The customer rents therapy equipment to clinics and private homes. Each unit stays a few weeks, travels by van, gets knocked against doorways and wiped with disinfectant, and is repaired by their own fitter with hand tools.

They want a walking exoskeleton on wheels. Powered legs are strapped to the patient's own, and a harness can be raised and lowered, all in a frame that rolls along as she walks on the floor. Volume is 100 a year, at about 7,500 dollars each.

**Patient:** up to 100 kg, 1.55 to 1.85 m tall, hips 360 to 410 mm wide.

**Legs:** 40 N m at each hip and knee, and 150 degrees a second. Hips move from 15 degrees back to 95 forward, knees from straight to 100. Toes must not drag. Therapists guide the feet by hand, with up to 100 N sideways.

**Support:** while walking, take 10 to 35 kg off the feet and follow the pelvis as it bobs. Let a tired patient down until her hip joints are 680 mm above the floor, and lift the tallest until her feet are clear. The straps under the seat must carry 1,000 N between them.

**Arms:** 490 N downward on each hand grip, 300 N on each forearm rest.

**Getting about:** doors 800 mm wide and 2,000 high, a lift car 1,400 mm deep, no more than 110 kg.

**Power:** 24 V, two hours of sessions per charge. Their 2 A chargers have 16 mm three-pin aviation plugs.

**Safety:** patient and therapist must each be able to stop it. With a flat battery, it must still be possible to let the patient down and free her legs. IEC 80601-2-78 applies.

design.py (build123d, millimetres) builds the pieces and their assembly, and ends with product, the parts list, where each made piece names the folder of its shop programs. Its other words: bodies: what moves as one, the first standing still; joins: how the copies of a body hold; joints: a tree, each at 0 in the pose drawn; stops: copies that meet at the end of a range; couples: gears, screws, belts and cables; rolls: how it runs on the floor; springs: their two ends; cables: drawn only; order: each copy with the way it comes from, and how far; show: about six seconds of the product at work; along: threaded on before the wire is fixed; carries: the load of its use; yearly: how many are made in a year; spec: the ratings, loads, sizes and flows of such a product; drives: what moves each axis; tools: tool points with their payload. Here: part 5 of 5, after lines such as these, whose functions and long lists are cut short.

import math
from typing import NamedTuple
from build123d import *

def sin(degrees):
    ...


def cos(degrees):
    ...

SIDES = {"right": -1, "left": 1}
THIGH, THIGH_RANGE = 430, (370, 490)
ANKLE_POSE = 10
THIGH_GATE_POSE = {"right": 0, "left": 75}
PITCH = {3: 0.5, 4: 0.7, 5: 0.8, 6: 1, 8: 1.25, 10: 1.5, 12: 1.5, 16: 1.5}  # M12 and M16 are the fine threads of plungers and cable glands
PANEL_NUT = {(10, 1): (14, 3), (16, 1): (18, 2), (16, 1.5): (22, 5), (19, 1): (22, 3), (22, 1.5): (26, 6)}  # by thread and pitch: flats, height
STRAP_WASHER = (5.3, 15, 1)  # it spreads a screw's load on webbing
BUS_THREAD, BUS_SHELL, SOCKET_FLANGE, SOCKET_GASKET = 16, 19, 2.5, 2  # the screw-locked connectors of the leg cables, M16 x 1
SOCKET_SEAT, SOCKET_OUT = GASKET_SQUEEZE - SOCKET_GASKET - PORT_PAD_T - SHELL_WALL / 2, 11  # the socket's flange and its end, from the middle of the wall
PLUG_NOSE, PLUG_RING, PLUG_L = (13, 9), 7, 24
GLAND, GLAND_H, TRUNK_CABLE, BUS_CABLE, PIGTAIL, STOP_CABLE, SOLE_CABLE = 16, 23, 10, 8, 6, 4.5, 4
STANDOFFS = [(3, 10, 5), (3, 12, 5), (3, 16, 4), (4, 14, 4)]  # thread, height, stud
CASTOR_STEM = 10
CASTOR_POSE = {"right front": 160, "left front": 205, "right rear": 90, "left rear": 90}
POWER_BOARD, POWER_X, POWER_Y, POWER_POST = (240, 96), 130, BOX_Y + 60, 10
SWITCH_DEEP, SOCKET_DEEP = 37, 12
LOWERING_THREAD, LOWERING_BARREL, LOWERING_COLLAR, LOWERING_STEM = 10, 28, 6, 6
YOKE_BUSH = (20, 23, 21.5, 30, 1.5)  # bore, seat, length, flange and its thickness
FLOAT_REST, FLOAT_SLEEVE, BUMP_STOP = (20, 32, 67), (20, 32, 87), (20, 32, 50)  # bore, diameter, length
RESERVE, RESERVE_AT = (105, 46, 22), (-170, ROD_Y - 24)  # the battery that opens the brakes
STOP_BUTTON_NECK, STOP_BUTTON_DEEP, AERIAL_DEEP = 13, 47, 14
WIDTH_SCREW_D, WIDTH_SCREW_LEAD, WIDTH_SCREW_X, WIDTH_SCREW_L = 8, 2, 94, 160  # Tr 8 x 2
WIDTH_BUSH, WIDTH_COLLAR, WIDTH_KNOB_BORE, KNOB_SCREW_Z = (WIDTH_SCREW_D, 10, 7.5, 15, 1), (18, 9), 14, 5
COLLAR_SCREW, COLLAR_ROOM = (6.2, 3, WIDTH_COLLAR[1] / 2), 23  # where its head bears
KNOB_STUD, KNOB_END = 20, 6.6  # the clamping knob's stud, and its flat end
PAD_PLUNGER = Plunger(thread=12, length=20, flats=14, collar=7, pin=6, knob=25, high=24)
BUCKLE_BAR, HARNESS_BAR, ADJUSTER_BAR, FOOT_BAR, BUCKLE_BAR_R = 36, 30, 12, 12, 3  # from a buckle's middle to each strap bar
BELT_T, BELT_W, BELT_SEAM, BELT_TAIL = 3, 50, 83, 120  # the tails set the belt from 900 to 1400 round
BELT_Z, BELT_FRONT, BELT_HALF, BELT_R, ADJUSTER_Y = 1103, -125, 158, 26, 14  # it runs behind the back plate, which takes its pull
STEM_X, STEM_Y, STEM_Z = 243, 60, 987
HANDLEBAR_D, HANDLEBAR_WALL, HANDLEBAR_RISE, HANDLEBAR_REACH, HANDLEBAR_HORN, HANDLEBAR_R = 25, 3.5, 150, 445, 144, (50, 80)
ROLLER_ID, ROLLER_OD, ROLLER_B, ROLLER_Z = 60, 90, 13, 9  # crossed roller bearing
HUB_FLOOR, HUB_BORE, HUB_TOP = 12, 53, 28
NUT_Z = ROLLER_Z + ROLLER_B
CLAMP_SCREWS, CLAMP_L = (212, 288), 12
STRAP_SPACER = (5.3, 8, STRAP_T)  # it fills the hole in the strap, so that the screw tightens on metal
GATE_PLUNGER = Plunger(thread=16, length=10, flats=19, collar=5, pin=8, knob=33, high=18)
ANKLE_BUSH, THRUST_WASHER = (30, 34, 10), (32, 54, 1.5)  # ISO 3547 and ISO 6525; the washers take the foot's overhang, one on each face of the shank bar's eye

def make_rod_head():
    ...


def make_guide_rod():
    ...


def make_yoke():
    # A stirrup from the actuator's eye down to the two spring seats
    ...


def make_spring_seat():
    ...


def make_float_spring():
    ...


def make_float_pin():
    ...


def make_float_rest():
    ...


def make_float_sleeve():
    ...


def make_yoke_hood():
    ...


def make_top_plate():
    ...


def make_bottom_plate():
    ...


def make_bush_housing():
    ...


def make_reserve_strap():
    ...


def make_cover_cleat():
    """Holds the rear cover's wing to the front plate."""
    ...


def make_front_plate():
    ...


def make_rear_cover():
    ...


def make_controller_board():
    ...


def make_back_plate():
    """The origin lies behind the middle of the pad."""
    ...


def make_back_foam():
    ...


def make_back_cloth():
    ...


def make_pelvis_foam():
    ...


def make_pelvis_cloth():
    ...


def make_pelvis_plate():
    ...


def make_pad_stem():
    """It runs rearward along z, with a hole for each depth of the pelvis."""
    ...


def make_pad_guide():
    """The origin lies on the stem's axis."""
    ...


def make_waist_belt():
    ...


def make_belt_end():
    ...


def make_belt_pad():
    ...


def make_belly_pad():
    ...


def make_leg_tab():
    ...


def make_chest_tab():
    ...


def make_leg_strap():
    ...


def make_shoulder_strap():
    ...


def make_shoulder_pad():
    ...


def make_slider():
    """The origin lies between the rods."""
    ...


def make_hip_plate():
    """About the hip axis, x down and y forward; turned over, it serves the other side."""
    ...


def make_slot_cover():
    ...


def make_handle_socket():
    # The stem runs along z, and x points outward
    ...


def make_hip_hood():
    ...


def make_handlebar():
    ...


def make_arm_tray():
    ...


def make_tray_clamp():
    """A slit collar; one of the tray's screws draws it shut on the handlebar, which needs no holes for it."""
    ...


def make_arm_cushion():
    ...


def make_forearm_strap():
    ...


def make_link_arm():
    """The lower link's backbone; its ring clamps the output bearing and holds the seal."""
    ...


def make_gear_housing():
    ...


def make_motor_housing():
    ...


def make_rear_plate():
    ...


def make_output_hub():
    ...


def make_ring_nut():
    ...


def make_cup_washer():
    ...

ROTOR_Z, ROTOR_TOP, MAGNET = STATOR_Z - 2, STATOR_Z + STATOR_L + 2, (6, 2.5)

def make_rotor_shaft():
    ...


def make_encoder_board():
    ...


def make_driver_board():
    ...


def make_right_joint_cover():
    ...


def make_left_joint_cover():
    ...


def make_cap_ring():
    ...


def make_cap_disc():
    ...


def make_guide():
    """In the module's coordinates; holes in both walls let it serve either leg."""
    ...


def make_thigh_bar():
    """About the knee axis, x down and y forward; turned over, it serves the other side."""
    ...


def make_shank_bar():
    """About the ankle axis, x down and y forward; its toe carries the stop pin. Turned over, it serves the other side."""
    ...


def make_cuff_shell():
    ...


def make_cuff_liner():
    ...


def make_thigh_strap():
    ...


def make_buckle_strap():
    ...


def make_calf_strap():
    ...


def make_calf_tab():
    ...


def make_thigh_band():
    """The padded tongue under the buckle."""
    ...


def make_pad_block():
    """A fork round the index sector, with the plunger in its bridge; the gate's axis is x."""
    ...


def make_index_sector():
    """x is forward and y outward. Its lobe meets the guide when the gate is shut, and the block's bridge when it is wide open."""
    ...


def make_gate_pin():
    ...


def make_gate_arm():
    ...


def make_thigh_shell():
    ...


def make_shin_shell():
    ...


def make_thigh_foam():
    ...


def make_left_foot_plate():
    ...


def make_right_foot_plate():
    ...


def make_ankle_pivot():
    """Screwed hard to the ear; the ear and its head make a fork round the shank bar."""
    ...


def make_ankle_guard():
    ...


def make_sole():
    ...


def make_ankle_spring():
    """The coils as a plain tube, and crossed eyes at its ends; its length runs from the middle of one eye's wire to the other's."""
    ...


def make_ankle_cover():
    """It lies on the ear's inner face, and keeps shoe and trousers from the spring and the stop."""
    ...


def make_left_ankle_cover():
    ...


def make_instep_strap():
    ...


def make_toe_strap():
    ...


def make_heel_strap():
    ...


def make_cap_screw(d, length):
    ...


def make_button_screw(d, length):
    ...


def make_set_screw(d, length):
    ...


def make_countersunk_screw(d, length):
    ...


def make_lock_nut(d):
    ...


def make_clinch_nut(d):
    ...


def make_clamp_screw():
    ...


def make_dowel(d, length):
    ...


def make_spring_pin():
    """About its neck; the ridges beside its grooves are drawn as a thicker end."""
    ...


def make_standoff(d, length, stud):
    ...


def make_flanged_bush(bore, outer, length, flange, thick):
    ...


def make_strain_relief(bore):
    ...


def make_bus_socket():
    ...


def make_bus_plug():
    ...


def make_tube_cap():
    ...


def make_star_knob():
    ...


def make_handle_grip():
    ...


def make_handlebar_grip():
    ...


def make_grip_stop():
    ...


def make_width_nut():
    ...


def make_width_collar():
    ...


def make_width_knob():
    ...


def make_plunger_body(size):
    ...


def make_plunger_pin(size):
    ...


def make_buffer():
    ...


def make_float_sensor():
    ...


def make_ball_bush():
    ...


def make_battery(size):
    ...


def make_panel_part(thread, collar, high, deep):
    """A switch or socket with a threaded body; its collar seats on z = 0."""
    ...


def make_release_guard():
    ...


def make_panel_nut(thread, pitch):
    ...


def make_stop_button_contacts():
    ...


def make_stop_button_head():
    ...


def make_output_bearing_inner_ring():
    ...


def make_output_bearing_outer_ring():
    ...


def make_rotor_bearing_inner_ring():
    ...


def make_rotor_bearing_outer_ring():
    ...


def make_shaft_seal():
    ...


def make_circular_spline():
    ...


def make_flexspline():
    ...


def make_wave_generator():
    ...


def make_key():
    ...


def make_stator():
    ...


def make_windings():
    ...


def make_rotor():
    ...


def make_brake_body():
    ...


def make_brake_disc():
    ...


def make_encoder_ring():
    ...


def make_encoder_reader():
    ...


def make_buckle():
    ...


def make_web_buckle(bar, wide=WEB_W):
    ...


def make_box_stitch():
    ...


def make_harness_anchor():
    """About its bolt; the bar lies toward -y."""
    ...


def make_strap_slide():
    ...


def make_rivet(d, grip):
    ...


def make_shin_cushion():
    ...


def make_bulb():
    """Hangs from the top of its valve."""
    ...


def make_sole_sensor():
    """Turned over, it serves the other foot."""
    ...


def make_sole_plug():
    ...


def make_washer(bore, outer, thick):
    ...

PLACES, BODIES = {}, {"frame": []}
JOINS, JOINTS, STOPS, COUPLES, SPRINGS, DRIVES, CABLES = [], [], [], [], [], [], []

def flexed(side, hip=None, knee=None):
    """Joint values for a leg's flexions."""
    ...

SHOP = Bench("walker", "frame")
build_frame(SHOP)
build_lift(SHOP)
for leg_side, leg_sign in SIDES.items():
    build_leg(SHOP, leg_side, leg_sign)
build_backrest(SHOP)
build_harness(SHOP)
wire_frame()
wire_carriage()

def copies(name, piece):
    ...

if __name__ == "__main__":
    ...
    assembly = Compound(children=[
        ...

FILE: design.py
        *copies("Width bush", make_flanged_bush(*WIDTH_BUSH)),  # Width bush
        *copies("Yoke", make_yoke()),  # Yoke
        *copies("Spring seat", make_spring_seat()),  # Spring seat
        *copies("Yoke bush", make_flanged_bush(*YOKE_BUSH)),  # Yoke bush
        *copies("Front plate", make_front_plate()),  # Front plate
        *copies("Cover cleat", make_cover_cleat()),  # Cover cleat
        *copies("Float pin", make_float_pin()),  # Float pin
        *copies("Controller board", make_controller_board()),  # Controller board
        *copies("Bottom plate", make_bottom_plate()),  # Bottom plate
        *copies("Float sensor", make_float_sensor()),  # Float sensor
        *copies("Reserve battery", make_battery(RESERVE)),  # Reserve battery
        *copies("Reserve strap", make_reserve_strap()),  # Reserve strap
        *copies("Float rest", make_float_rest()),  # Float rest
        *copies("Float sleeve", make_float_sleeve()),  # Float sleeve
        *copies("Bump stop", make_washer(*BUMP_STOP)),  # Bump stop
        *copies("Float spring", make_float_spring()),  # Float spring
        *copies("Top plate", make_top_plate()),  # Top plate
        *copies("Buffer", make_buffer()),  # Buffer
        *copies("Yoke hood", make_yoke_hood()),  # Yoke hood
        *copies("Ball bush", make_ball_bush()),  # Ball bush
        *copies("Bush housing", make_bush_housing()),  # Bush housing
        *copies("Guide rod", make_guide_rod()),  # Guide rod
        *copies("Rod head", make_rod_head()),  # Rod head
        *copies("Handle grip", make_handle_grip()),  # Handle grip
        *copies("Rear cover", make_rear_cover()),  # Rear cover
        *copies("Stop button body", make_panel_part(22, 29.5, 11, STOP_BUTTON_NECK)),  # Stop button body
        *copies("Stop button head", make_stop_button_head()),  # Stop button head
        *copies("Stop button contacts", make_stop_button_contacts()),  # Stop button contacts
        *copies("Aerial", make_panel_part(16, 44, 14, AERIAL_DEEP)),  # Aerial
        *copies("Release switch", make_panel_part(22, 29.5, 11, SWITCH_DEEP)),  # Release switch
        *copies("Release guard", make_release_guard()),  # Release guard
        *copies("Lift key", make_panel_part(19, 22, 2.3, SWITCH_DEEP)),  # Lift key
        *copies("Back plate", make_back_plate()),  # Back plate
        *copies("Back foam", make_back_foam()),  # Back foam
        *copies("Back cloth", make_back_cloth()),  # Back cloth
        *copies("Pad guide", make_pad_guide()),  # Pad guide
        *copies("Pelvis plate", make_pelvis_plate()),  # Pelvis plate
        *copies("Pad stem", make_pad_stem()),  # Pad stem
        *copies("Pelvis foam", make_pelvis_foam()),  # Pelvis foam
        *copies("Pelvis cloth", make_pelvis_cloth()),  # Pelvis cloth
        *copies("Pad plunger body", make_plunger_body(PAD_PLUNGER)),  # Pad plunger body
        *copies("Pad plunger pin", make_plunger_pin(PAD_PLUNGER)),  # Pad plunger pin
        *copies("Waist belt", make_waist_belt()),  # Waist belt
        *copies("Belt end", make_belt_end()),  # Belt end
        *copies("Belt adjuster", make_web_buckle(ADJUSTER_BAR, BELT_W)),  # Belt adjuster
        *copies("Belt pad", make_belt_pad()),  # Belt pad
        *copies("Box stitch", make_box_stitch()),  # Box stitch
        *copies("Buckle", make_buckle()),  # Buckle
        *copies("Leg strap", make_leg_strap()),  # Leg strap
        *copies("Leg tab", make_leg_tab()),  # Leg tab
        *copies("Chest tab", make_chest_tab()),  # Chest tab
        *copies("Harness buckle", make_web_buckle(HARNESS_BAR)),  # Harness buckle
        *copies("Strap slide", make_strap_slide()),  # Strap slide
        *copies("Harness anchor", make_harness_anchor()),  # Harness anchor
        *copies("Belly pad", make_belly_pad()),  # Belly pad
        *copies("Shoulder strap", make_shoulder_strap()),  # Shoulder strap
        *copies("Shoulder pad", make_shoulder_pad()),  # Shoulder pad
        *copies("Slider", make_slider()),  # Slider
        *copies("Star knob", make_star_knob()),  # Star knob
        *copies("Width nut", make_width_nut()),  # Width nut
        *copies("Width screw", make_dowel(WIDTH_SCREW_D, WIDTH_SCREW_L)),  # Width screw
        *copies("Width collar", make_width_collar()),  # Width collar
        *copies("Width knob", make_width_knob()),  # Width knob
        *copies("Hip plate", make_hip_plate()),  # Hip plate
        *copies("Slot cover", make_slot_cover()),  # Slot cover
        *copies("Handle socket", make_handle_socket()),  # Handle socket
        *copies("Hip hood", make_hip_hood()),  # Hip hood
        *copies("Handlebar", make_handlebar()),  # Handlebar
        *copies("Handlebar grip", make_handlebar_grip()),  # Handlebar grip
        *copies("Grip stop button", make_grip_stop()),  # Grip stop button
        *copies("Tube cap", make_tube_cap()),  # Tube cap
        *copies("Arm tray", make_arm_tray()),  # Arm tray
        *copies("Tray clamp", make_tray_clamp()),  # Tray clamp
        *copies("Arm cushion", make_arm_cushion()),  # Arm cushion
        *copies("Rod washer", make_washer(8.4, 32, 2)),  # Rod washer
        *copies("Link arm", make_link_arm()),  # Link arm
        *copies("Shaft seal", make_shaft_seal()),  # Shaft seal
        *copies("Output hub", make_output_hub()),  # Output hub
        *copies("Output bearing inner ring", make_output_bearing_inner_ring()),  # Output bearing inner ring
        *copies("Output bearing outer ring", make_output_bearing_outer_ring()),  # Output bearing outer ring
        *copies("Ring nut", make_ring_nut()),  # Ring nut
        *copies("Encoder ring", make_encoder_ring()),  # Encoder ring
        *copies("Cup washer", make_cup_washer()),  # Cup washer
        *copies("Flexspline", make_flexspline()),  # Flexspline
        *copies("Gear housing", make_gear_housing()),  # Gear housing
        *copies("Encoder reader", make_encoder_reader()),  # Encoder reader
        *copies("Circular spline", make_circular_spline()),  # Circular spline
        *copies("Rotor shaft", make_rotor_shaft()),  # Rotor shaft
        *copies("Rotor", make_rotor()),  # Rotor
        *copies("Encoder magnet", make_washer(0, *MAGNET)),  # Encoder magnet
        *copies("Rotor bearing inner ring", make_rotor_bearing_inner_ring()),  # Rotor bearing inner ring
        *copies("Rotor bearing outer ring", make_rotor_bearing_outer_ring()),  # Rotor bearing outer ring
        *copies("Key", make_key()),  # Key
        *copies("Motor housing", make_motor_housing()),  # Motor housing
        *copies("Stator", make_stator()),  # Stator
        *copies("Windings", make_windings()),  # Windings
        *copies("Rear plate", make_rear_plate()),  # Rear plate
        *copies("Brake body", make_brake_body()),  # Brake body
        *copies("Brake disc", make_brake_disc()),  # Brake disc
        *copies("Wave generator", make_wave_generator()),  # Wave generator
        *copies("Shaft washer", make_washer(3.2, 12, 1)),  # Shaft washer
        *copies("Encoder board", make_encoder_board()),  # Encoder board
        *copies("Thigh bar", make_thigh_bar()),  # Thigh bar
        *copies("Guide", make_guide()),  # Guide
        *copies("Clamp screw", make_clamp_screw()),  # Clamp screw
        *copies("Driver board", make_driver_board()),  # Driver board
        *copies("Right joint cover", make_right_joint_cover()),  # Right joint cover
        *copies("Cap ring", make_cap_ring()),  # Cap ring
        *copies("Cap disc", make_cap_disc()),  # Cap disc
        *copies("Bus socket", make_bus_socket()),  # Bus socket
        *copies("Socket gasket", make_washer(BUS_THREAD, BUS_SHELL, SOCKET_GASKET)),  # Socket gasket
        *copies("Bus plug", make_bus_plug()),  # Bus plug
        *copies("Gate pin", make_gate_pin()),  # Gate pin
        *copies("Gate arm", make_gate_arm()),  # Gate arm
        *copies("Thigh shell", make_thigh_shell()),  # Thigh shell
        *copies("Thigh foam", make_thigh_foam()),  # Thigh foam
        *copies("Pad block", make_pad_block()),  # Pad block
        *copies("Index sector", make_index_sector()),  # Index sector
        *copies("Gate plunger body", make_plunger_body(GATE_PLUNGER)),  # Gate plunger body
        *copies("Gate plunger pin", make_plunger_pin(GATE_PLUNGER)),  # Gate plunger pin
        *copies("Cuff shell", make_cuff_shell()),  # Cuff shell
        *copies("Cuff liner", make_cuff_liner()),  # Cuff liner
        *copies("Thigh strap", make_thigh_strap()),  # Thigh strap
        *copies("Buckle strap", make_buckle_strap()),  # Buckle strap
        *copies("Calf strap", make_calf_strap()),  # Calf strap
        *copies("Calf tab", make_calf_tab()),  # Calf tab
        *copies("Strap washer", make_washer(*STRAP_WASHER)),  # Strap washer
        *copies("Strap spacer", make_washer(*STRAP_SPACER)),  # Strap spacer
        *copies("Thigh band", make_thigh_band()),  # Thigh band
        *copies("Shank bar", make_shank_bar()),  # Shank bar
        *copies("Strain relief 4", make_strain_relief(SOLE_CABLE)),  # Strain relief 4
        *copies("Shin shell", make_shin_shell()),  # Shin shell
        *copies("Shin cushion", make_shin_cushion()),  # Shin cushion
        *copies("Right foot plate", make_right_foot_plate()),  # Right foot plate
        *copies("Sole sensor", make_sole_sensor()),  # Sole sensor
        *copies("Sole plug", make_sole_plug()),  # Sole plug
        *copies("Toe strap", make_toe_strap()),  # Toe strap
        *copies("Instep strap", make_instep_strap()),  # Instep strap
        *copies("Foot buckle", make_web_buckle(FOOT_BAR)),  # Foot buckle
        *copies("Heel strap", make_heel_strap()),  # Heel strap
        *copies("Sole", make_sole()),  # Sole
        *copies("Ankle bush", make_washer(*ANKLE_BUSH)),  # Ankle bush
        *copies("Thrust washer", make_washer(*THRUST_WASHER)),  # Thrust washer
        *copies("Ankle pivot", make_ankle_pivot()),  # Ankle pivot
        *copies("Ankle guard", make_ankle_guard()),  # Ankle guard
        *copies("Spring pin", make_spring_pin()),  # Spring pin
        *copies("Ankle spring", make_ankle_spring()),  # Ankle spring
        *copies("Ankle cover", make_ankle_cover()),  # Ankle cover
        *copies("Bulb", make_bulb()),  # Bulb
        *copies("Forearm strap", make_forearm_strap()),  # Forearm strap
        *copies("Left joint cover", make_left_joint_cover()),  # Left joint cover
        *copies("Left foot plate", make_left_foot_plate()),  # Left foot plate
        *copies("Left ankle cover", make_left_ankle_cover()),  # Left ankle cover
        *copies("Button screw M3x6", make_button_screw(3, 6)),  # Button screw M3x6
        *copies("Button screw M3x8", make_button_screw(3, 8)),  # Button screw M3x8
        *copies("Button screw M4x8", make_button_screw(4, 8)),  # Button screw M4x8
        *copies("Button screw M4x10", make_button_screw(4, 10)),  # Button screw M4x10
        *copies("Button screw M4x12", make_button_screw(4, 12)),  # Button screw M4x12
        *copies("Button screw M5x6", make_button_screw(5, 6)),  # Button screw M5x6
        *copies("Button screw M5x14", make_button_screw(5, 14)),  # Button screw M5x14
        *copies("Button screw M5x16", make_button_screw(5, 16)),  # Button screw M5x16
        *copies("Button screw M5x40", make_button_screw(5, 40)),  # Button screw M5x40
        *copies("Button screw M6x16", make_button_screw(6, 16)),  # Button screw M6x16
        *copies("Button screw M6x25", make_button_screw(6, 25)),  # Button screw M6x25
        *copies("Button screw M6x50", make_button_screw(6, 50)),  # Button screw M6x50
        *copies("Button screw M8x16", make_button_screw(8, 16)),  # Button screw M8x16
        *copies("Button screw M8x20", make_button_screw(8, 20)),  # Button screw M8x20
        *copies("Button screw M8x25", make_button_screw(8, 25)),  # Button screw M8x25
        *copies("Cap screw M3x8", make_cap_screw(3, 8)),  # Cap screw M3x8
        *copies("Cap screw M3x10", make_cap_screw(3, 10)),  # Cap screw M3x10
        *copies("Cap screw M3x12", make_cap_screw(3, 12)),  # Cap screw M3x12
        *copies("Cap screw M3x16", make_cap_screw(3, 16)),  # Cap screw M3x16
        *copies("Cap screw M3x30", make_cap_screw(3, 30)),  # Cap screw M3x30
        *copies("Cap screw M4x40", make_cap_screw(4, 40)),  # Cap screw M4x40
        *copies("Cap screw M5x10", make_cap_screw(5, 10)),  # Cap screw M5x10
        *copies("Cap screw M5x16", make_cap_screw(5, 16)),  # Cap screw M5x16
        *copies("Cap screw M5x20", make_cap_screw(5, 20)),  # Cap screw M5x20
        *copies("Cap screw M6x35", make_cap_screw(6, 35)),  # Cap screw M6x35
        *copies("Cap screw M8x20", make_cap_screw(8, 20)),  # Cap screw M8x20
        *copies("Cap screw M8x30", make_cap_screw(8, 30)),  # Cap screw M8x30
        *copies("Cap screw M10x40", make_cap_screw(10, 40)),  # Cap screw M10x40
        *copies("Clinch nut M4", make_clinch_nut(4)),  # Clinch nut M4
        *copies("Clinch nut M5", make_clinch_nut(5)),  # Clinch nut M5

        *copies("Countersunk screw M4x10", make_countersunk_screw(4, 10)),  # Countersunk screw M4x10
        *copies("Countersunk screw M5x16", make_countersunk_screw(5, 16)),  # Countersunk screw M5x16
        *copies("Dowel 5x16", make_dowel(5, 16)),  # Dowel 5x16
        *copies("Dowel 6x20", make_dowel(6, 20)),  # Dowel 6x20
        *copies("Dowel 8x20", make_dowel(8, 20)),  # Dowel 8x20
        *copies("Dowel 8x40", make_dowel(8, 40)),  # Dowel 8x40
        *copies("Dowel 10x16", make_dowel(10, 16)),  # Dowel 10x16
        *copies("Dowel 16x28", make_dowel(16, 28)),  # Dowel 16x28
        *copies("Lock nut M10", make_lock_nut(10)),  # Lock nut M10
        *copies("Panel nut M16x1", make_panel_nut(16, 1)),  # Panel nut M16x1
        *copies("Panel nut M10x1", make_panel_nut(10, 1)),  # Panel nut M10x1
        *copies("Panel nut M16x1.5", make_panel_nut(16, 1.5)),  # Panel nut M16x1.5
        *copies("Panel nut M19x1", make_panel_nut(19, 1)),  # Panel nut M19x1
        *copies("Panel nut M22x1.5", make_panel_nut(22, 1.5)),  # Panel nut M22x1.5
        *copies("Rivet 5x8", make_rivet(5, 8)),  # Rivet 5x8
        *copies("Rivet 5x9", make_rivet(5, 9)),  # Rivet 5x9
        *copies("Set screw M4x5", make_set_screw(4, 5)),  # Set screw M4x5
        *copies("Set screw M6x16", make_set_screw(6, 16)),  # Set screw M6x16
        *copies("Set screw M8x16", make_set_screw(8, 16)),  # Set screw M8x16
        *copies("Standoff M3x10", make_standoff(*STANDOFFS[0])),  # Standoff M3x10
        *copies("Standoff M3x12", make_standoff(*STANDOFFS[1])),  # Standoff M3x12
        *copies("Standoff M3x16", make_standoff(*STANDOFFS[2])),  # Standoff M3x16
        *copies("Standoff M4x14", make_standoff(*STANDOFFS[3])),  # Standoff M4x14
    ])

STEEL, STRONG_STEEL, ALLOY, SHEET_ALLOY, SHAFTING = "mild steel S235", "structural steel S355", "aluminium 6061-T6", "aluminium 5052-H32", "hardened shaft steel"
WHITE, GREY, BLACK, IVORY = "#f4f5f4 paint", "#9a9c9e paint", "#1d1e20 paint", "#f1efe4 plastic"
WEBBING, PADDING = "#19191b plastic", "#202123 plastic"

MADE = [  # material, finish, pieces
    (STEEL, WHITE, ("Rail", "Castor boss", "Post", "Strut", "Column cap", "Rod foot", "Rod gusset", "Rear handle", "Actuator foot")),
    (STEEL, GREY, ("Cross tube", "Base tray", "Tray end")),
    (STRONG_STEEL, BLACK, ("Gate pin", "Gate arm")),
    (STEEL, "zinc steel", ("Yoke", "Spring seat")),
    (SHAFTING, "chrome", ("Guide rod", "Width rod")),
    ("spring steel", BLACK, ("Float spring",)),
    ("spring steel", "zinc steel", ("Ankle spring",)),
    (STRONG_STEEL, "chrome", ("Handlebar",)),
    ("stainless steel 304", "stainless steel", ("Cup washer",)),
    ("stainless steel 303", "stainless steel", ("Rotor shaft", "Ankle pivot")),
    (SHEET_ALLOY, WHITE, ("Outer panel", "Inner panel", "Rear cover")),
    (SHEET_ALLOY, GREY, ("Base lid",)),
    (SHEET_ALLOY, BLACK, ("Arm tray", "Thigh shell", "Shin shell", "Back plate")),
    (SHEET_ALLOY, "black anodised", ("Slot cover", "Ankle guard")),
    (SHEET_ALLOY, "aluminium", ("Battery strap", "Reserve strap", "Left foot plate", "Right foot plate")),
    (ALLOY, WHITE, ("Top plate", "Bottom plate", "Front plate", "Pelvis bracket", "Rod head")),
    (ALLOY, BLACK, ("Cuff shell", "Pelvis plate", "Pad stem")),
    (ALLOY, "black anodised", ("Slider", "Hip plate", "Handle socket", "Guide", "Thigh bar", "Shank bar", "Pad block", "Pad guide", "Float pin")),
    (ALLOY, "aluminium", ("Link arm", "Gear housing", "Motor housing", "Rear plate", "Ring nut", "Cover cleat", "Tray clamp", "Bush housing")),
    ("aluminium 7075-T6", "aluminium", ("Output hub",)),
    ("aluminium 7075-T6", "black anodised", ("Index sector",)),
    ("acetal (POM)", "white plastic", ("Float rest", "Float sleeve")),
    ("ABS", IVORY, ("Right joint cover", "Left joint cover")),
    ("PA12", IVORY, ("Hip hood", "Yoke hood")),
    ("PA12", "#2a2c30 plastic", ("Cap ring", "Ankle cover", "Left ankle cover")),
    ("acrylic", "#c9d8e6 plastic", ("Cap disc",)),
    ("fabric", WEBBING, ("Waist belt", "Belt end", "Belt pad", "Leg tab", "Leg strap", "Chest tab", "Shoulder strap", "Shoulder pad")),
    ("fabric", WEBBING, ("Thigh strap", "Buckle strap", "Thigh band", "Calf strap", "Calf tab", "Instep strap", "Toe strap", "Heel strap")),
    ("fabric", "#eeeeea plastic", ("Forearm strap",)),
    ("fabric", "#b9bdc4 plastic", ("Back cloth", "Pelvis cloth")),
    ("foam", PADDING, ("Arm cushion", "Cuff liner", "Thigh foam", "Back foam", "Pelvis foam")),
    ("fabric", "#8c8f96 plastic", ("Belly pad",)),
    ("rubber", "black rubber", ("Sole",)),
    ("FR4", "green plastic", ("Power board", "Controller board", "Driver board", "Encoder board")),
]

REDUCER = "strain wave reducer, cup set size 20, ratio 100, 40 N m rated, 82 N m peak"
MOTOR = "frameless torque motor 70 x 10, bore 40, 0.75 N m, 24 V"
OUTPUT_BEARING = "crossed roller bearing 60 x 90 x 13, split outer ring, 24.3 kN"
BRAKE = "thin spring-applied brake 0.6 N m, 24 V, 6 W, bore 8, 56 x 14"
ACTUATOR = "electric linear actuator for patient lifts 24 V, 4 A, 3000 N, holds 6000 N, pushing only, 10 mm/s, stroke 480, with load brake, braked emergency lowering by Bowden cable, end switches and potentiometer"
LOWERING = "Bowden pull with red T-grip, spring return, travel 12, barrel M10 x 1, with 1.3 m of cable of 5"
CASTOR = "twin-wheel castor 75 with soft tyres, stem M10 x 15, brake with short pedal, 110 kg"
STOP_BUTTON = "emergency stop button 22 mm, 40 mm head, twist release, 2 NC"
RING_ENCODER = "absolute magnetic ring encoder 68, 17 bit, SSI, 5 V, with flat read head"
LEAD_SCREW = "trapezoidal lead screw Tr 8 x 2 x 160 with brass flange nut"
SOLE_SENSOR = "foot pressure film sensor, 2 zones, 3.3 V"
PLUNGERS = {"Gate plunger": "short index plunger M16 x 1.5, pin 8, travel 8, no rest position", "Pad plunger": "index plunger M12x1.5, pin 6, travel 6, no rest position"}
DARK = "#2b2c2e plastic"

BOUGHT = {  # name as sold, material, finish, grams
    "Tube plug": ("tube plug 40 x 50, wall 2", "HDPE", DARK, 12),
    "Tube cap": ("rubber tube plug 25, wall 3.5, with cable grommet", "rubber EPDM", "black rubber", 3),
    "Castor stem": (CASTOR, "steel", "zinc steel", 35),
    "Castor body": (CASTOR, "PA6", "#55585c plastic", 70),
    "Castor wheels": (CASTOR, "PA6", "#e8e8e6 plastic", 56),
    "Castor tyre": (CASTOR, "TPU", "#55585c plastic", 23),
    "Handle grip": ("foam grip 25 x 42 x 110, closed end", "foam", DARK, 18),
    "Handlebar grip": ("foam grip 25 x 38 x 320", "foam", "#3a3a3c plastic", 38),
    "Battery": ("lithium-ion battery 25.2 V 10 Ah, 30 A, with protection board and thermistor", "ABS", "#2d5fa8 plastic", 1600),
    "Battery pad": ("self-adhesive foam pad 180 x 40 x 3", "foam", PADDING, 2),
    "Reserve battery": ("NiMH battery 24 V 0.7 Ah, 20 cells AAA of low self-discharge, with thermal fuse", "PVC", "#2f7d4a plastic", 250),
    "Release switch": ("momentary push button 22 mm, flush, spring return, 1 NO, 24 V 5 A, blue", "PA6", "blue plastic", 25),
    "Release guard": ("guard collar 40 x 22 for a push button of 22 mm", "PA6", "yellow plastic", 10),
    "Lift key": ("momentary push switch, barrel 19 mm, 24 V 2 A", "stainless steel", "stainless steel", 25),
    "Grip stop button": ("latching stop switch for a tube's end, bore 18, low cap, 2 NC, 24 V 1 A", "PA6", "red plastic", 14),
    "Float sensor": ("laser distance sensor 40 to 160 mm, 24 V, analogue 0 to 5 V, class 1", "aluminium", DARK, 35),
    "Main switch": ("latching push switch, barrel 19 mm, 24 V 5 A", "stainless steel", "stainless steel", 25),
    "Charging socket": ("GX aviation connector, 16 mm panel socket, 3 pins, 125 V, 7 A", "zinc", "chrome", 12),
    "Stop button body": (STOP_BUTTON, "PA6", "yellow plastic", 14),
    "Stop button head": (STOP_BUTTON, "PA6", "red plastic", 14),
    "Stop button contacts": (STOP_BUTTON, "PA6", "grey plastic", 28),
    "Aerial": ("puck aerial 2.4 GHz, M16 stud, with U.FL lead", "ABS", DARK, 30),
    "Cable gland": ("black cable gland M16 x 1.5, for 4.5 to 10 mm", "PA6", DARK, 6.4),
    "Strain relief 4": ("strain relief grommet, moulded on a cable of 4, for a 16 mm hole, 3.5 mm panel", "rubber EPDM", "black rubber", 1.5),
    "Bus socket": ("screw-locked keyed round connector M16 x 1, panel socket, 4 x 10 A and 4 signals, on its lead", "zinc", "blackened steel", 12),
    "Socket gasket": ("flat gasket 16 x 19 x 2", "rubber EPDM", "black rubber", 0.2),
    "Grommet": ("rubber grommet with skin for a 10 mm hole, 10 x 7, 1.5 mm panel", "rubber EPDM", "black rubber", 0.5),
    "Hole plug": ("closed rubber blanking grommet for a 10 mm hole, 2 mm wall", "rubber EPDM", "#eeeeea plastic", 0.7),
    "Cable clip": ("P-clip 5 mm, 10 wide, M4", "steel", "zinc steel", 2),
    "Bus plug": ("screw-locked keyed round connector M16 x 1, plug with coupling ring and cable clamp, 4 x 10 A and 4 signals", "zinc", "blackened steel", 22),
    "Lift actuator housing": (ACTUATOR, "aluminium", "#a9acb0 paint", 1930),
    "Lift actuator rod": (ACTUATOR, "stainless steel", "stainless steel", 1130),
    "Lowering handle": (LOWERING, "PA6", "red plastic", 20),
    "Lowering barrel": (LOWERING, "steel", "zinc steel", 20),
    "Ball bush": ("self-aligning linear ball bush LMES30UU, 30 x 47 x 68, 0.5 degree, C0 at least 2750 N", "bearing steel", "steel", 190),
    "Bump stop": ("bump stop of cellular polyurethane 20 x 32 x 50, 300 N at 8 mm, 1500 N at 25 mm", "foam", "#d9c27a plastic", 16),
    "Buffer": ("rubber buffer 20 x 25, one stud M6 x 12", "rubber NR", "black rubber", 14),
    "Width screw": (LEAD_SCREW, "stainless steel", "stainless steel", 50),
    "Width nut": (LEAD_SCREW, "brass", "brass", 12),
    "Width collar": ("clamping collar 8 x 18 x 9, slit", "steel", "blackened steel", 13),
    "Width bush": ("flanged polymer bush 8 x 10 x 7.5", "acetal", "#d8d2b4 plastic", 0.5),
    "Width knob": ("fluted knob 32, bore 8, tapped M4 for a set screw", "aluminium", "black anodised", 28),
    **{f"{piece} body": (name, "steel", "blackened steel", 20) for piece, name in PLUNGERS.items()},
    **{f"{piece} pin": (name, "hardened steel", DARK, 22) for piece, name in PLUNGERS.items()},
    "Yoke bush": ("flanged polymer bush 20 x 23 x 21.5", "acetal", "#d8d2b4 plastic", 4),
    "Ankle bush": ("wrapped composite bush 30 x 34 x 10", "steel", "steel", 15),
    "Thrust washer": ("polymer thrust washer 32 x 54 x 1.5, 80 MPa", "PA6-GF30", DARK, 3),
    "Spring pin": ("grooved pin with neck 6 x 25, DIN 1469 C", "steel", "zinc steel", 5),
    "Strap spacer": ("round spacer M5 x 3, bore 5.3, outside 8, steel", "steel", "zinc steel", 0.7),
    "Rod washer": ("large washer 8.4 x 32 x 2", "steel", "zinc steel", 12),
    "Shaft washer": ("large washer 3.2 x 12 x 1", "steel", "zinc steel", 0.8),
    "Strap washer": ("large washer ISO 7093 M5, 15 x 1, black", "steel", "blackened steel", 1.2),
    "Clamp screw": ("set screw with brass tip M8 x 12, socket 4", "steel", "blackened steel", 3),
    "Blind rivet": ("blind rivet 4 x 8, dome, aluminium, grip 3 to 5", "aluminium", "aluminium", 0.7),
    "Star knob": ("star knob 40, M8x20 stud, DIN 6336", "PA6", DARK, 30),
    "Buckle": ("side-release buckle 50, adjustable at both ends", "acetal", "#303134 plastic", 23),
    "Foot buckle": ("quick-release ladder buckle 38", "acetal", "#303134 plastic", 7),
    "Belt adjuster": ("locking-bar adjuster 50, 9 kN", "aluminium", "black anodised", 22),
    "Box stitch": ("bonded polyester thread Tex 135, 2 m for a box stitch", "fabric", "#3a3a3c plastic", 0.3),
    "Harness buckle": ("adjustable quick-release harness buckle 38, forged, 9 kN", "aluminium", "black anodised", 52),
    "Strap slide": ("three-bar slide 38, 9 kN", "steel", "blackened steel", 20),
    "Harness anchor": ("bolt-on anchor plate for webbing of 38, M8, 15 kN", "steel", "blackened steel", 35),
    "Shin cushion": ("inflatable orthosis cushion 250 x 120 with hose", "foam", PADDING, 60),
    "Bulb": ("inflation bulb with release valve", "rubber", "black rubber", 30),
    "Sole sensor": (SOLE_SENSOR, "PET", DARK, 9),
    "Sole plug": (SOLE_SENSOR, "PA6", DARK, 1),
    "Circular spline": (REDUCER, "steel", "steel", 130),
    "Flexspline": (REDUCER, "steel", "steel", 56),
    "Wave generator": (REDUCER, "steel", "steel", 84),
    "Stator": (MOTOR, "electrical steel", "steel", 89),
    "Windings": (MOTOR, "copper", "copper", 103),
    "Rotor": (MOTOR, "steel", "blackened steel", 72),
    "Output bearing inner ring": (OUTPUT_BEARING, "bearing steel", "steel", 127),
    "Output bearing outer ring": (OUTPUT_BEARING, "bearing steel", "steel", 173),
    "Brake body": (BRAKE, "steel", "zinc steel", 160),
    "Brake disc": (BRAKE, "steel", "blackened steel", 20),
    "Encoder ring": (RING_ENCODER, "ferrite", DARK, 12),
    "Encoder reader": (RING_ENCODER, "aluminium", "aluminium", 4),
    "Shaft seal": ("shaft seal 68 x 80 x 7, NBR", "rubber NBR", "black rubber", 14),
    "Key": ("parallel key 3 x 3 x 8, DIN 6885 A", "steel", "steel", 0.5),
    **{f"Panel nut M{d}x{pitch}": (f"panel nut M{d} x {pitch}", *(("brass", "chrome") if pitch == 1 else ("PA6", DARK))) for d, pitch in PANEL_NUT},
    **{f"Dowel {d}x{length}": (f"hardened dowel pin {d} m6 x {length}, steel, ISO 8734", "hardened steel, 60 HRC", "steel") for d, length in ((5, 16), (6, 20), (8, 20), (8, 40), (10, 16))},
    **{f"Standoff M{d}x{length}": (f"hexagon standoff M{d} x {length}, male and female", "brass", "brass") for d, length, _ in STANDOFFS},
}
STANDARDS = {"Cap screw": "ISO4762", "Button screw": "ISO7380", "Countersunk screw": "ISO10642", "Set screw": "ISO4026", "Lock nut": "ISO7040", "Clinch nut": "CLINCH", "Rivet": "RIVET"}


def thread(male, d, start, end, pitch=None):
    """From one place to another; a number is a height on the axis."""
    start, end = (list(place) if isinstance(place, tuple) else [0, 0, place] for place in (start, end))
    return {"male": male, "d": d, "pitch": pitch or PITCH[d], "from": start, "to": end}


THREADS = {
    "Castor stem": [thread(True, CASTOR_STEM, 0, 15)],
    "Clamp screw": [thread(True, 8, 1.9, CLAMP_L)],
    "Cable gland": [thread(True, GLAND, 0, -7)],
    "Star knob": [thread(True, 8, 0, -KNOB_STUD)],
    "Main switch": [thread(True, 19, 0, -16, 1)],
    "Charging socket": [thread(True, 16, 0, 11.5, 1)],
    "Aerial": [thread(True, 16, 0, -12)],
    "Stop button body": [thread(True, 22, 0, -12, 1.5)],
    "Buffer": [thread(True, 6, 0, -12)],
    "Release switch": [thread(True, 22, 0, -12, 1.5)],
    "Lowering barrel": [thread(True, LOWERING_THREAD, 0, -LOWERING_BARREL, 1)],
    "Bus socket": [thread(True, BUS_THREAD, 0, SOCKET_OUT, 1)],
    "Bus plug": [thread(False, BUS_THREAD, -PLUG_RING, 0, 1)],
    "Lift key": [thread(True, 19, 0, -16, 1)],
    "Gate plunger body": [thread(True, GATE_PLUNGER.thread, 0, -GATE_PLUNGER.length)],
    "Pad plunger body": [thread(True, PAD_PLUNGER.thread, 0, -PAD_PLUNGER.length)],
    "Width knob": [thread(False, 4, (9, 0, KNOB_SCREW_Z), (WIDTH_SCREW_D / 2, 0, KNOB_SCREW_Z))],
    "Width collar": [thread(False, 3, *[(COLLAR_SCREW[0], y, COLLAR_SCREW[2]) for y in (-0.5, -6)])],
    "Output hub": [thread(True, ROLLER_ID, HUB_TOP, NUT_Z, 1)],
    "Ring nut": [thread(False, ROLLER_ID, HUB_TOP, NUT_Z, 1)],
    **{f"Panel nut M{d}x{pitch}": [thread(False, d, 0, high, pitch)] for (d, pitch), (_, high) in PANEL_NUT.items()},
    **{f"Standoff M{d}x{length}": [thread(True, d, 0, -stud), thread(False, d, length, length - 7)] for d, length, stud in STANDOFFS},
}

PIECES = {name: {"folder": name.lower().replace(" ", "_"), "material": material, "finish": finish} for material, finish, names in MADE for name in names}
PIECES |= {name: dict(zip(("bought", "material", "finish", "grams"), entry)) for name, entry in BOUGHT.items()}
PIECES |= {name: {"bought": name.replace(kind, standard)} for kind, standard in STANDARDS.items() for name in PLACES if name.startswith(kind)}
PIECES |= {"Dowel 16x28": {"bought": "ISO2338 16x28"}, "Clinch standoff": {"bought": f"STANDOFF M3x{POWER_POST}"}}
PIECES |= {"Encoder magnet": {"bought": "MAGNET 6x2.5"}}  # the kind that is magnetised across its diameter
PIECES |= {"Rotor bearing inner ring": {"bought": "BEARING 6801"}, "Rotor bearing outer ring": {"bought": "BEARING 6801"}}
PIECES["Blind rivet"]["set"] = True
for threaded, its_threads in THREADS.items():
    PIECES[threaded]["threads"] = its_threads


def stance(right, left, roll, seconds, lift=10):
    move = {"lift": round(lift), "roll": round(roll), "left thigh gate knob": 0}
    for side, (hip, knee, ankle) in zip(SIDES, (right, left)):
        move |= flexed(side, hip, knee) | {f"{side} ankle": ankle - ANKLE_POSE, f"{side} front swivel": 90 - CASTOR_POSE[f"{side} front"]}
    return {"move": move, "seconds": seconds}


def squat(angle, roll):
    return stance((angle, angle, 0), (angle, angle, 0), roll - THIGH * sin(angle), 0.5, 10 - THIGH * (1 - cos(angle)))


STRIKE, LOADED, STRAIGHT, PUSH_OFF, TOE_OFF, LIFTED, SWING, STEP = (20, 4, 2), (18, 14, 0), (3, 5, 2), (-14, 8, 10), (-10, 40, -12), (2, 57, -15), (24, 55, 5), 400

product = {
    "name": "Gait training exoskeleton",
    "yearly": 100,
    "pieces": PIECES,
    "bodies": BODIES,
    "joins": JOINS,
    "joints": JOINTS,
    "stops": STOPS,
    "couples": COUPLES,
    "springs": SPRINGS,
    "drives": DRIVES,
    "tools": [{"on": "Back plate-1", "at": [0, 45, BELT_Z], "payload_kg": 100}],
    "carries": [{"on": ["Leg strap-1", "Leg strap-2"], "newtons": 1000}],
    # Rails
    #   Battery, 25.2 V and 29.4 V when full, 30 A: through the 30 A fuse on the power board; charged at 2 A through the socket, a fuse and a diode.
    #   Logic, 24 V, 1 A: behind a 2 A fuse and the main switch; it feeds the controller, and each driver by the bus cable.
    #   Drives, 24 V, 15 A and 28 A for a second: behind two relays in series. Each coil lies in a loop of its own through all four stop buttons.
    #     The controller checks each relay's contact before a start, and charges the rail through a resistor before it closes the second.
    #   Each leg, 12 A at most, which its two drivers share: behind a 15 A fuse. A suppressor on each driver takes the braking energy after a stop.
    #   Reserve, 24 V and 29 V when full: charged at 20 mA from a 33 V step-up converter on the controller, which reads it under a test load before each start.
    #   Release, 24 V, 1 A: from the reserve battery, through a 2 A fuse and the guarded release button; it opens the four brakes only while that is held, and reaches no motor.
    #     The controller does not start with the reserve under 24 V, or with the release rail live.
    #   5 V and 3.3 V, 0.5 A: made on the controller and on each driver; 12 V for the gates on each driver.
    # Loads and inputs
    #   Lift motor, 4 A: reversing relays and a 6.3 A fuse on the power board, on the drive rail; its potentiometer comes back by the same lead.
    #     Without power, the red handle on the left column lets the patient down by a Bowden cable.
    #   Float sensor: analogue input of the controller, which works the lift until the springs give the relief that is asked; grey lead.
    #   Hip and knee motors, 9 A rated and 18 A peak in the windings: three-phase bridge on each driver; red lead with an 18 A plug.
    #   Brakes, 0.25 A: low-side switch on each driver, on the drive rail, so that a stop closes them; yellow lead.
    #   Rotor encoder boards and output ring encoders: SPI and SSI inputs of each driver; grey leads.
    #   Sole sensors: analogue inputs of the knee drivers; thin black lead down the shank.
    #   Stop buttons: two on the rear cover, yellow leads; one in each grip, black leads through the handlebars.
    #   Lift keys and release switch: plugs of the controller; blue leads.
    #   Radio: module on the controller; grey coaxial lead to the aerial.
    #   Trunk cable: two cores and two grounds of 1 mm2 for each leg, on contacts of 9 A; the signals have a cable of 12 cores beside it.
    #   Bus cables: two cores and two grounds of 1 mm2, logic and release rails, CAN pair; from controller to hip, and on to the knee.
    "cables": CABLES,
    "order": SHOP.steps,
    "rolls": {"along": [0, -1, 0], "wheels": [[f"{castor} wheel", *BODIES[f"{castor} wheel"][:2]] for castor in CASTOR_POSE]},
    "show": [
        {"move": {"left thigh gate knob": GATE_PLUNGER.pin}, "seconds": 0.2},
        {"move": {"left thigh gate": -THIGH_GATE_POSE["left"]}, "seconds": 0.4},
        stance(STRAIGHT, SWING, 0.5 * STEP, 0.6),
        stance(PUSH_OFF, STRIKE, STEP, 0.5),
        stance(TOE_OFF, LOADED, 1.15 * STEP, 0.25),
        stance(LIFTED, STRAIGHT, 1.35 * STEP, 0.25),
        stance(SWING, STRAIGHT, 1.5 * STEP, 0.3),
        stance(STRIKE, PUSH_OFF, 2 * STEP, 0.5),
        stance(LOADED, TOE_OFF, 2.15 * STEP, 0.25),
        stance(STRAIGHT, LIFTED, 2.35 * STEP, 0.25),
        stance(STRAIGHT, (20, 40, 10), 2.4 * STEP, 0.3),
        *[squat(angle, 2.5 * STEP) for angle in (3, 25, 50, 72, 50, 25, 3)],
    ],
    "spec": {
        "grams": 87000,
        "volts": 24,
        "loads": [{"joint": "right hip", "newton_metres": 40}, {"joint": "right knee", "newton_metres": 40}, {"on": "Arm tray-1", "newtons": 300, "way": [0, 0, -1]},
                  {"on": "Handlebar-1", "newtons": 490, "way": [0, 0, -1], "at": [-STEM_X, STEM_Y - HANDLEBAR_REACH, STEM_Z + HANDLEBAR_RISE + HANDLEBAR_R[1]]}],
    },
}
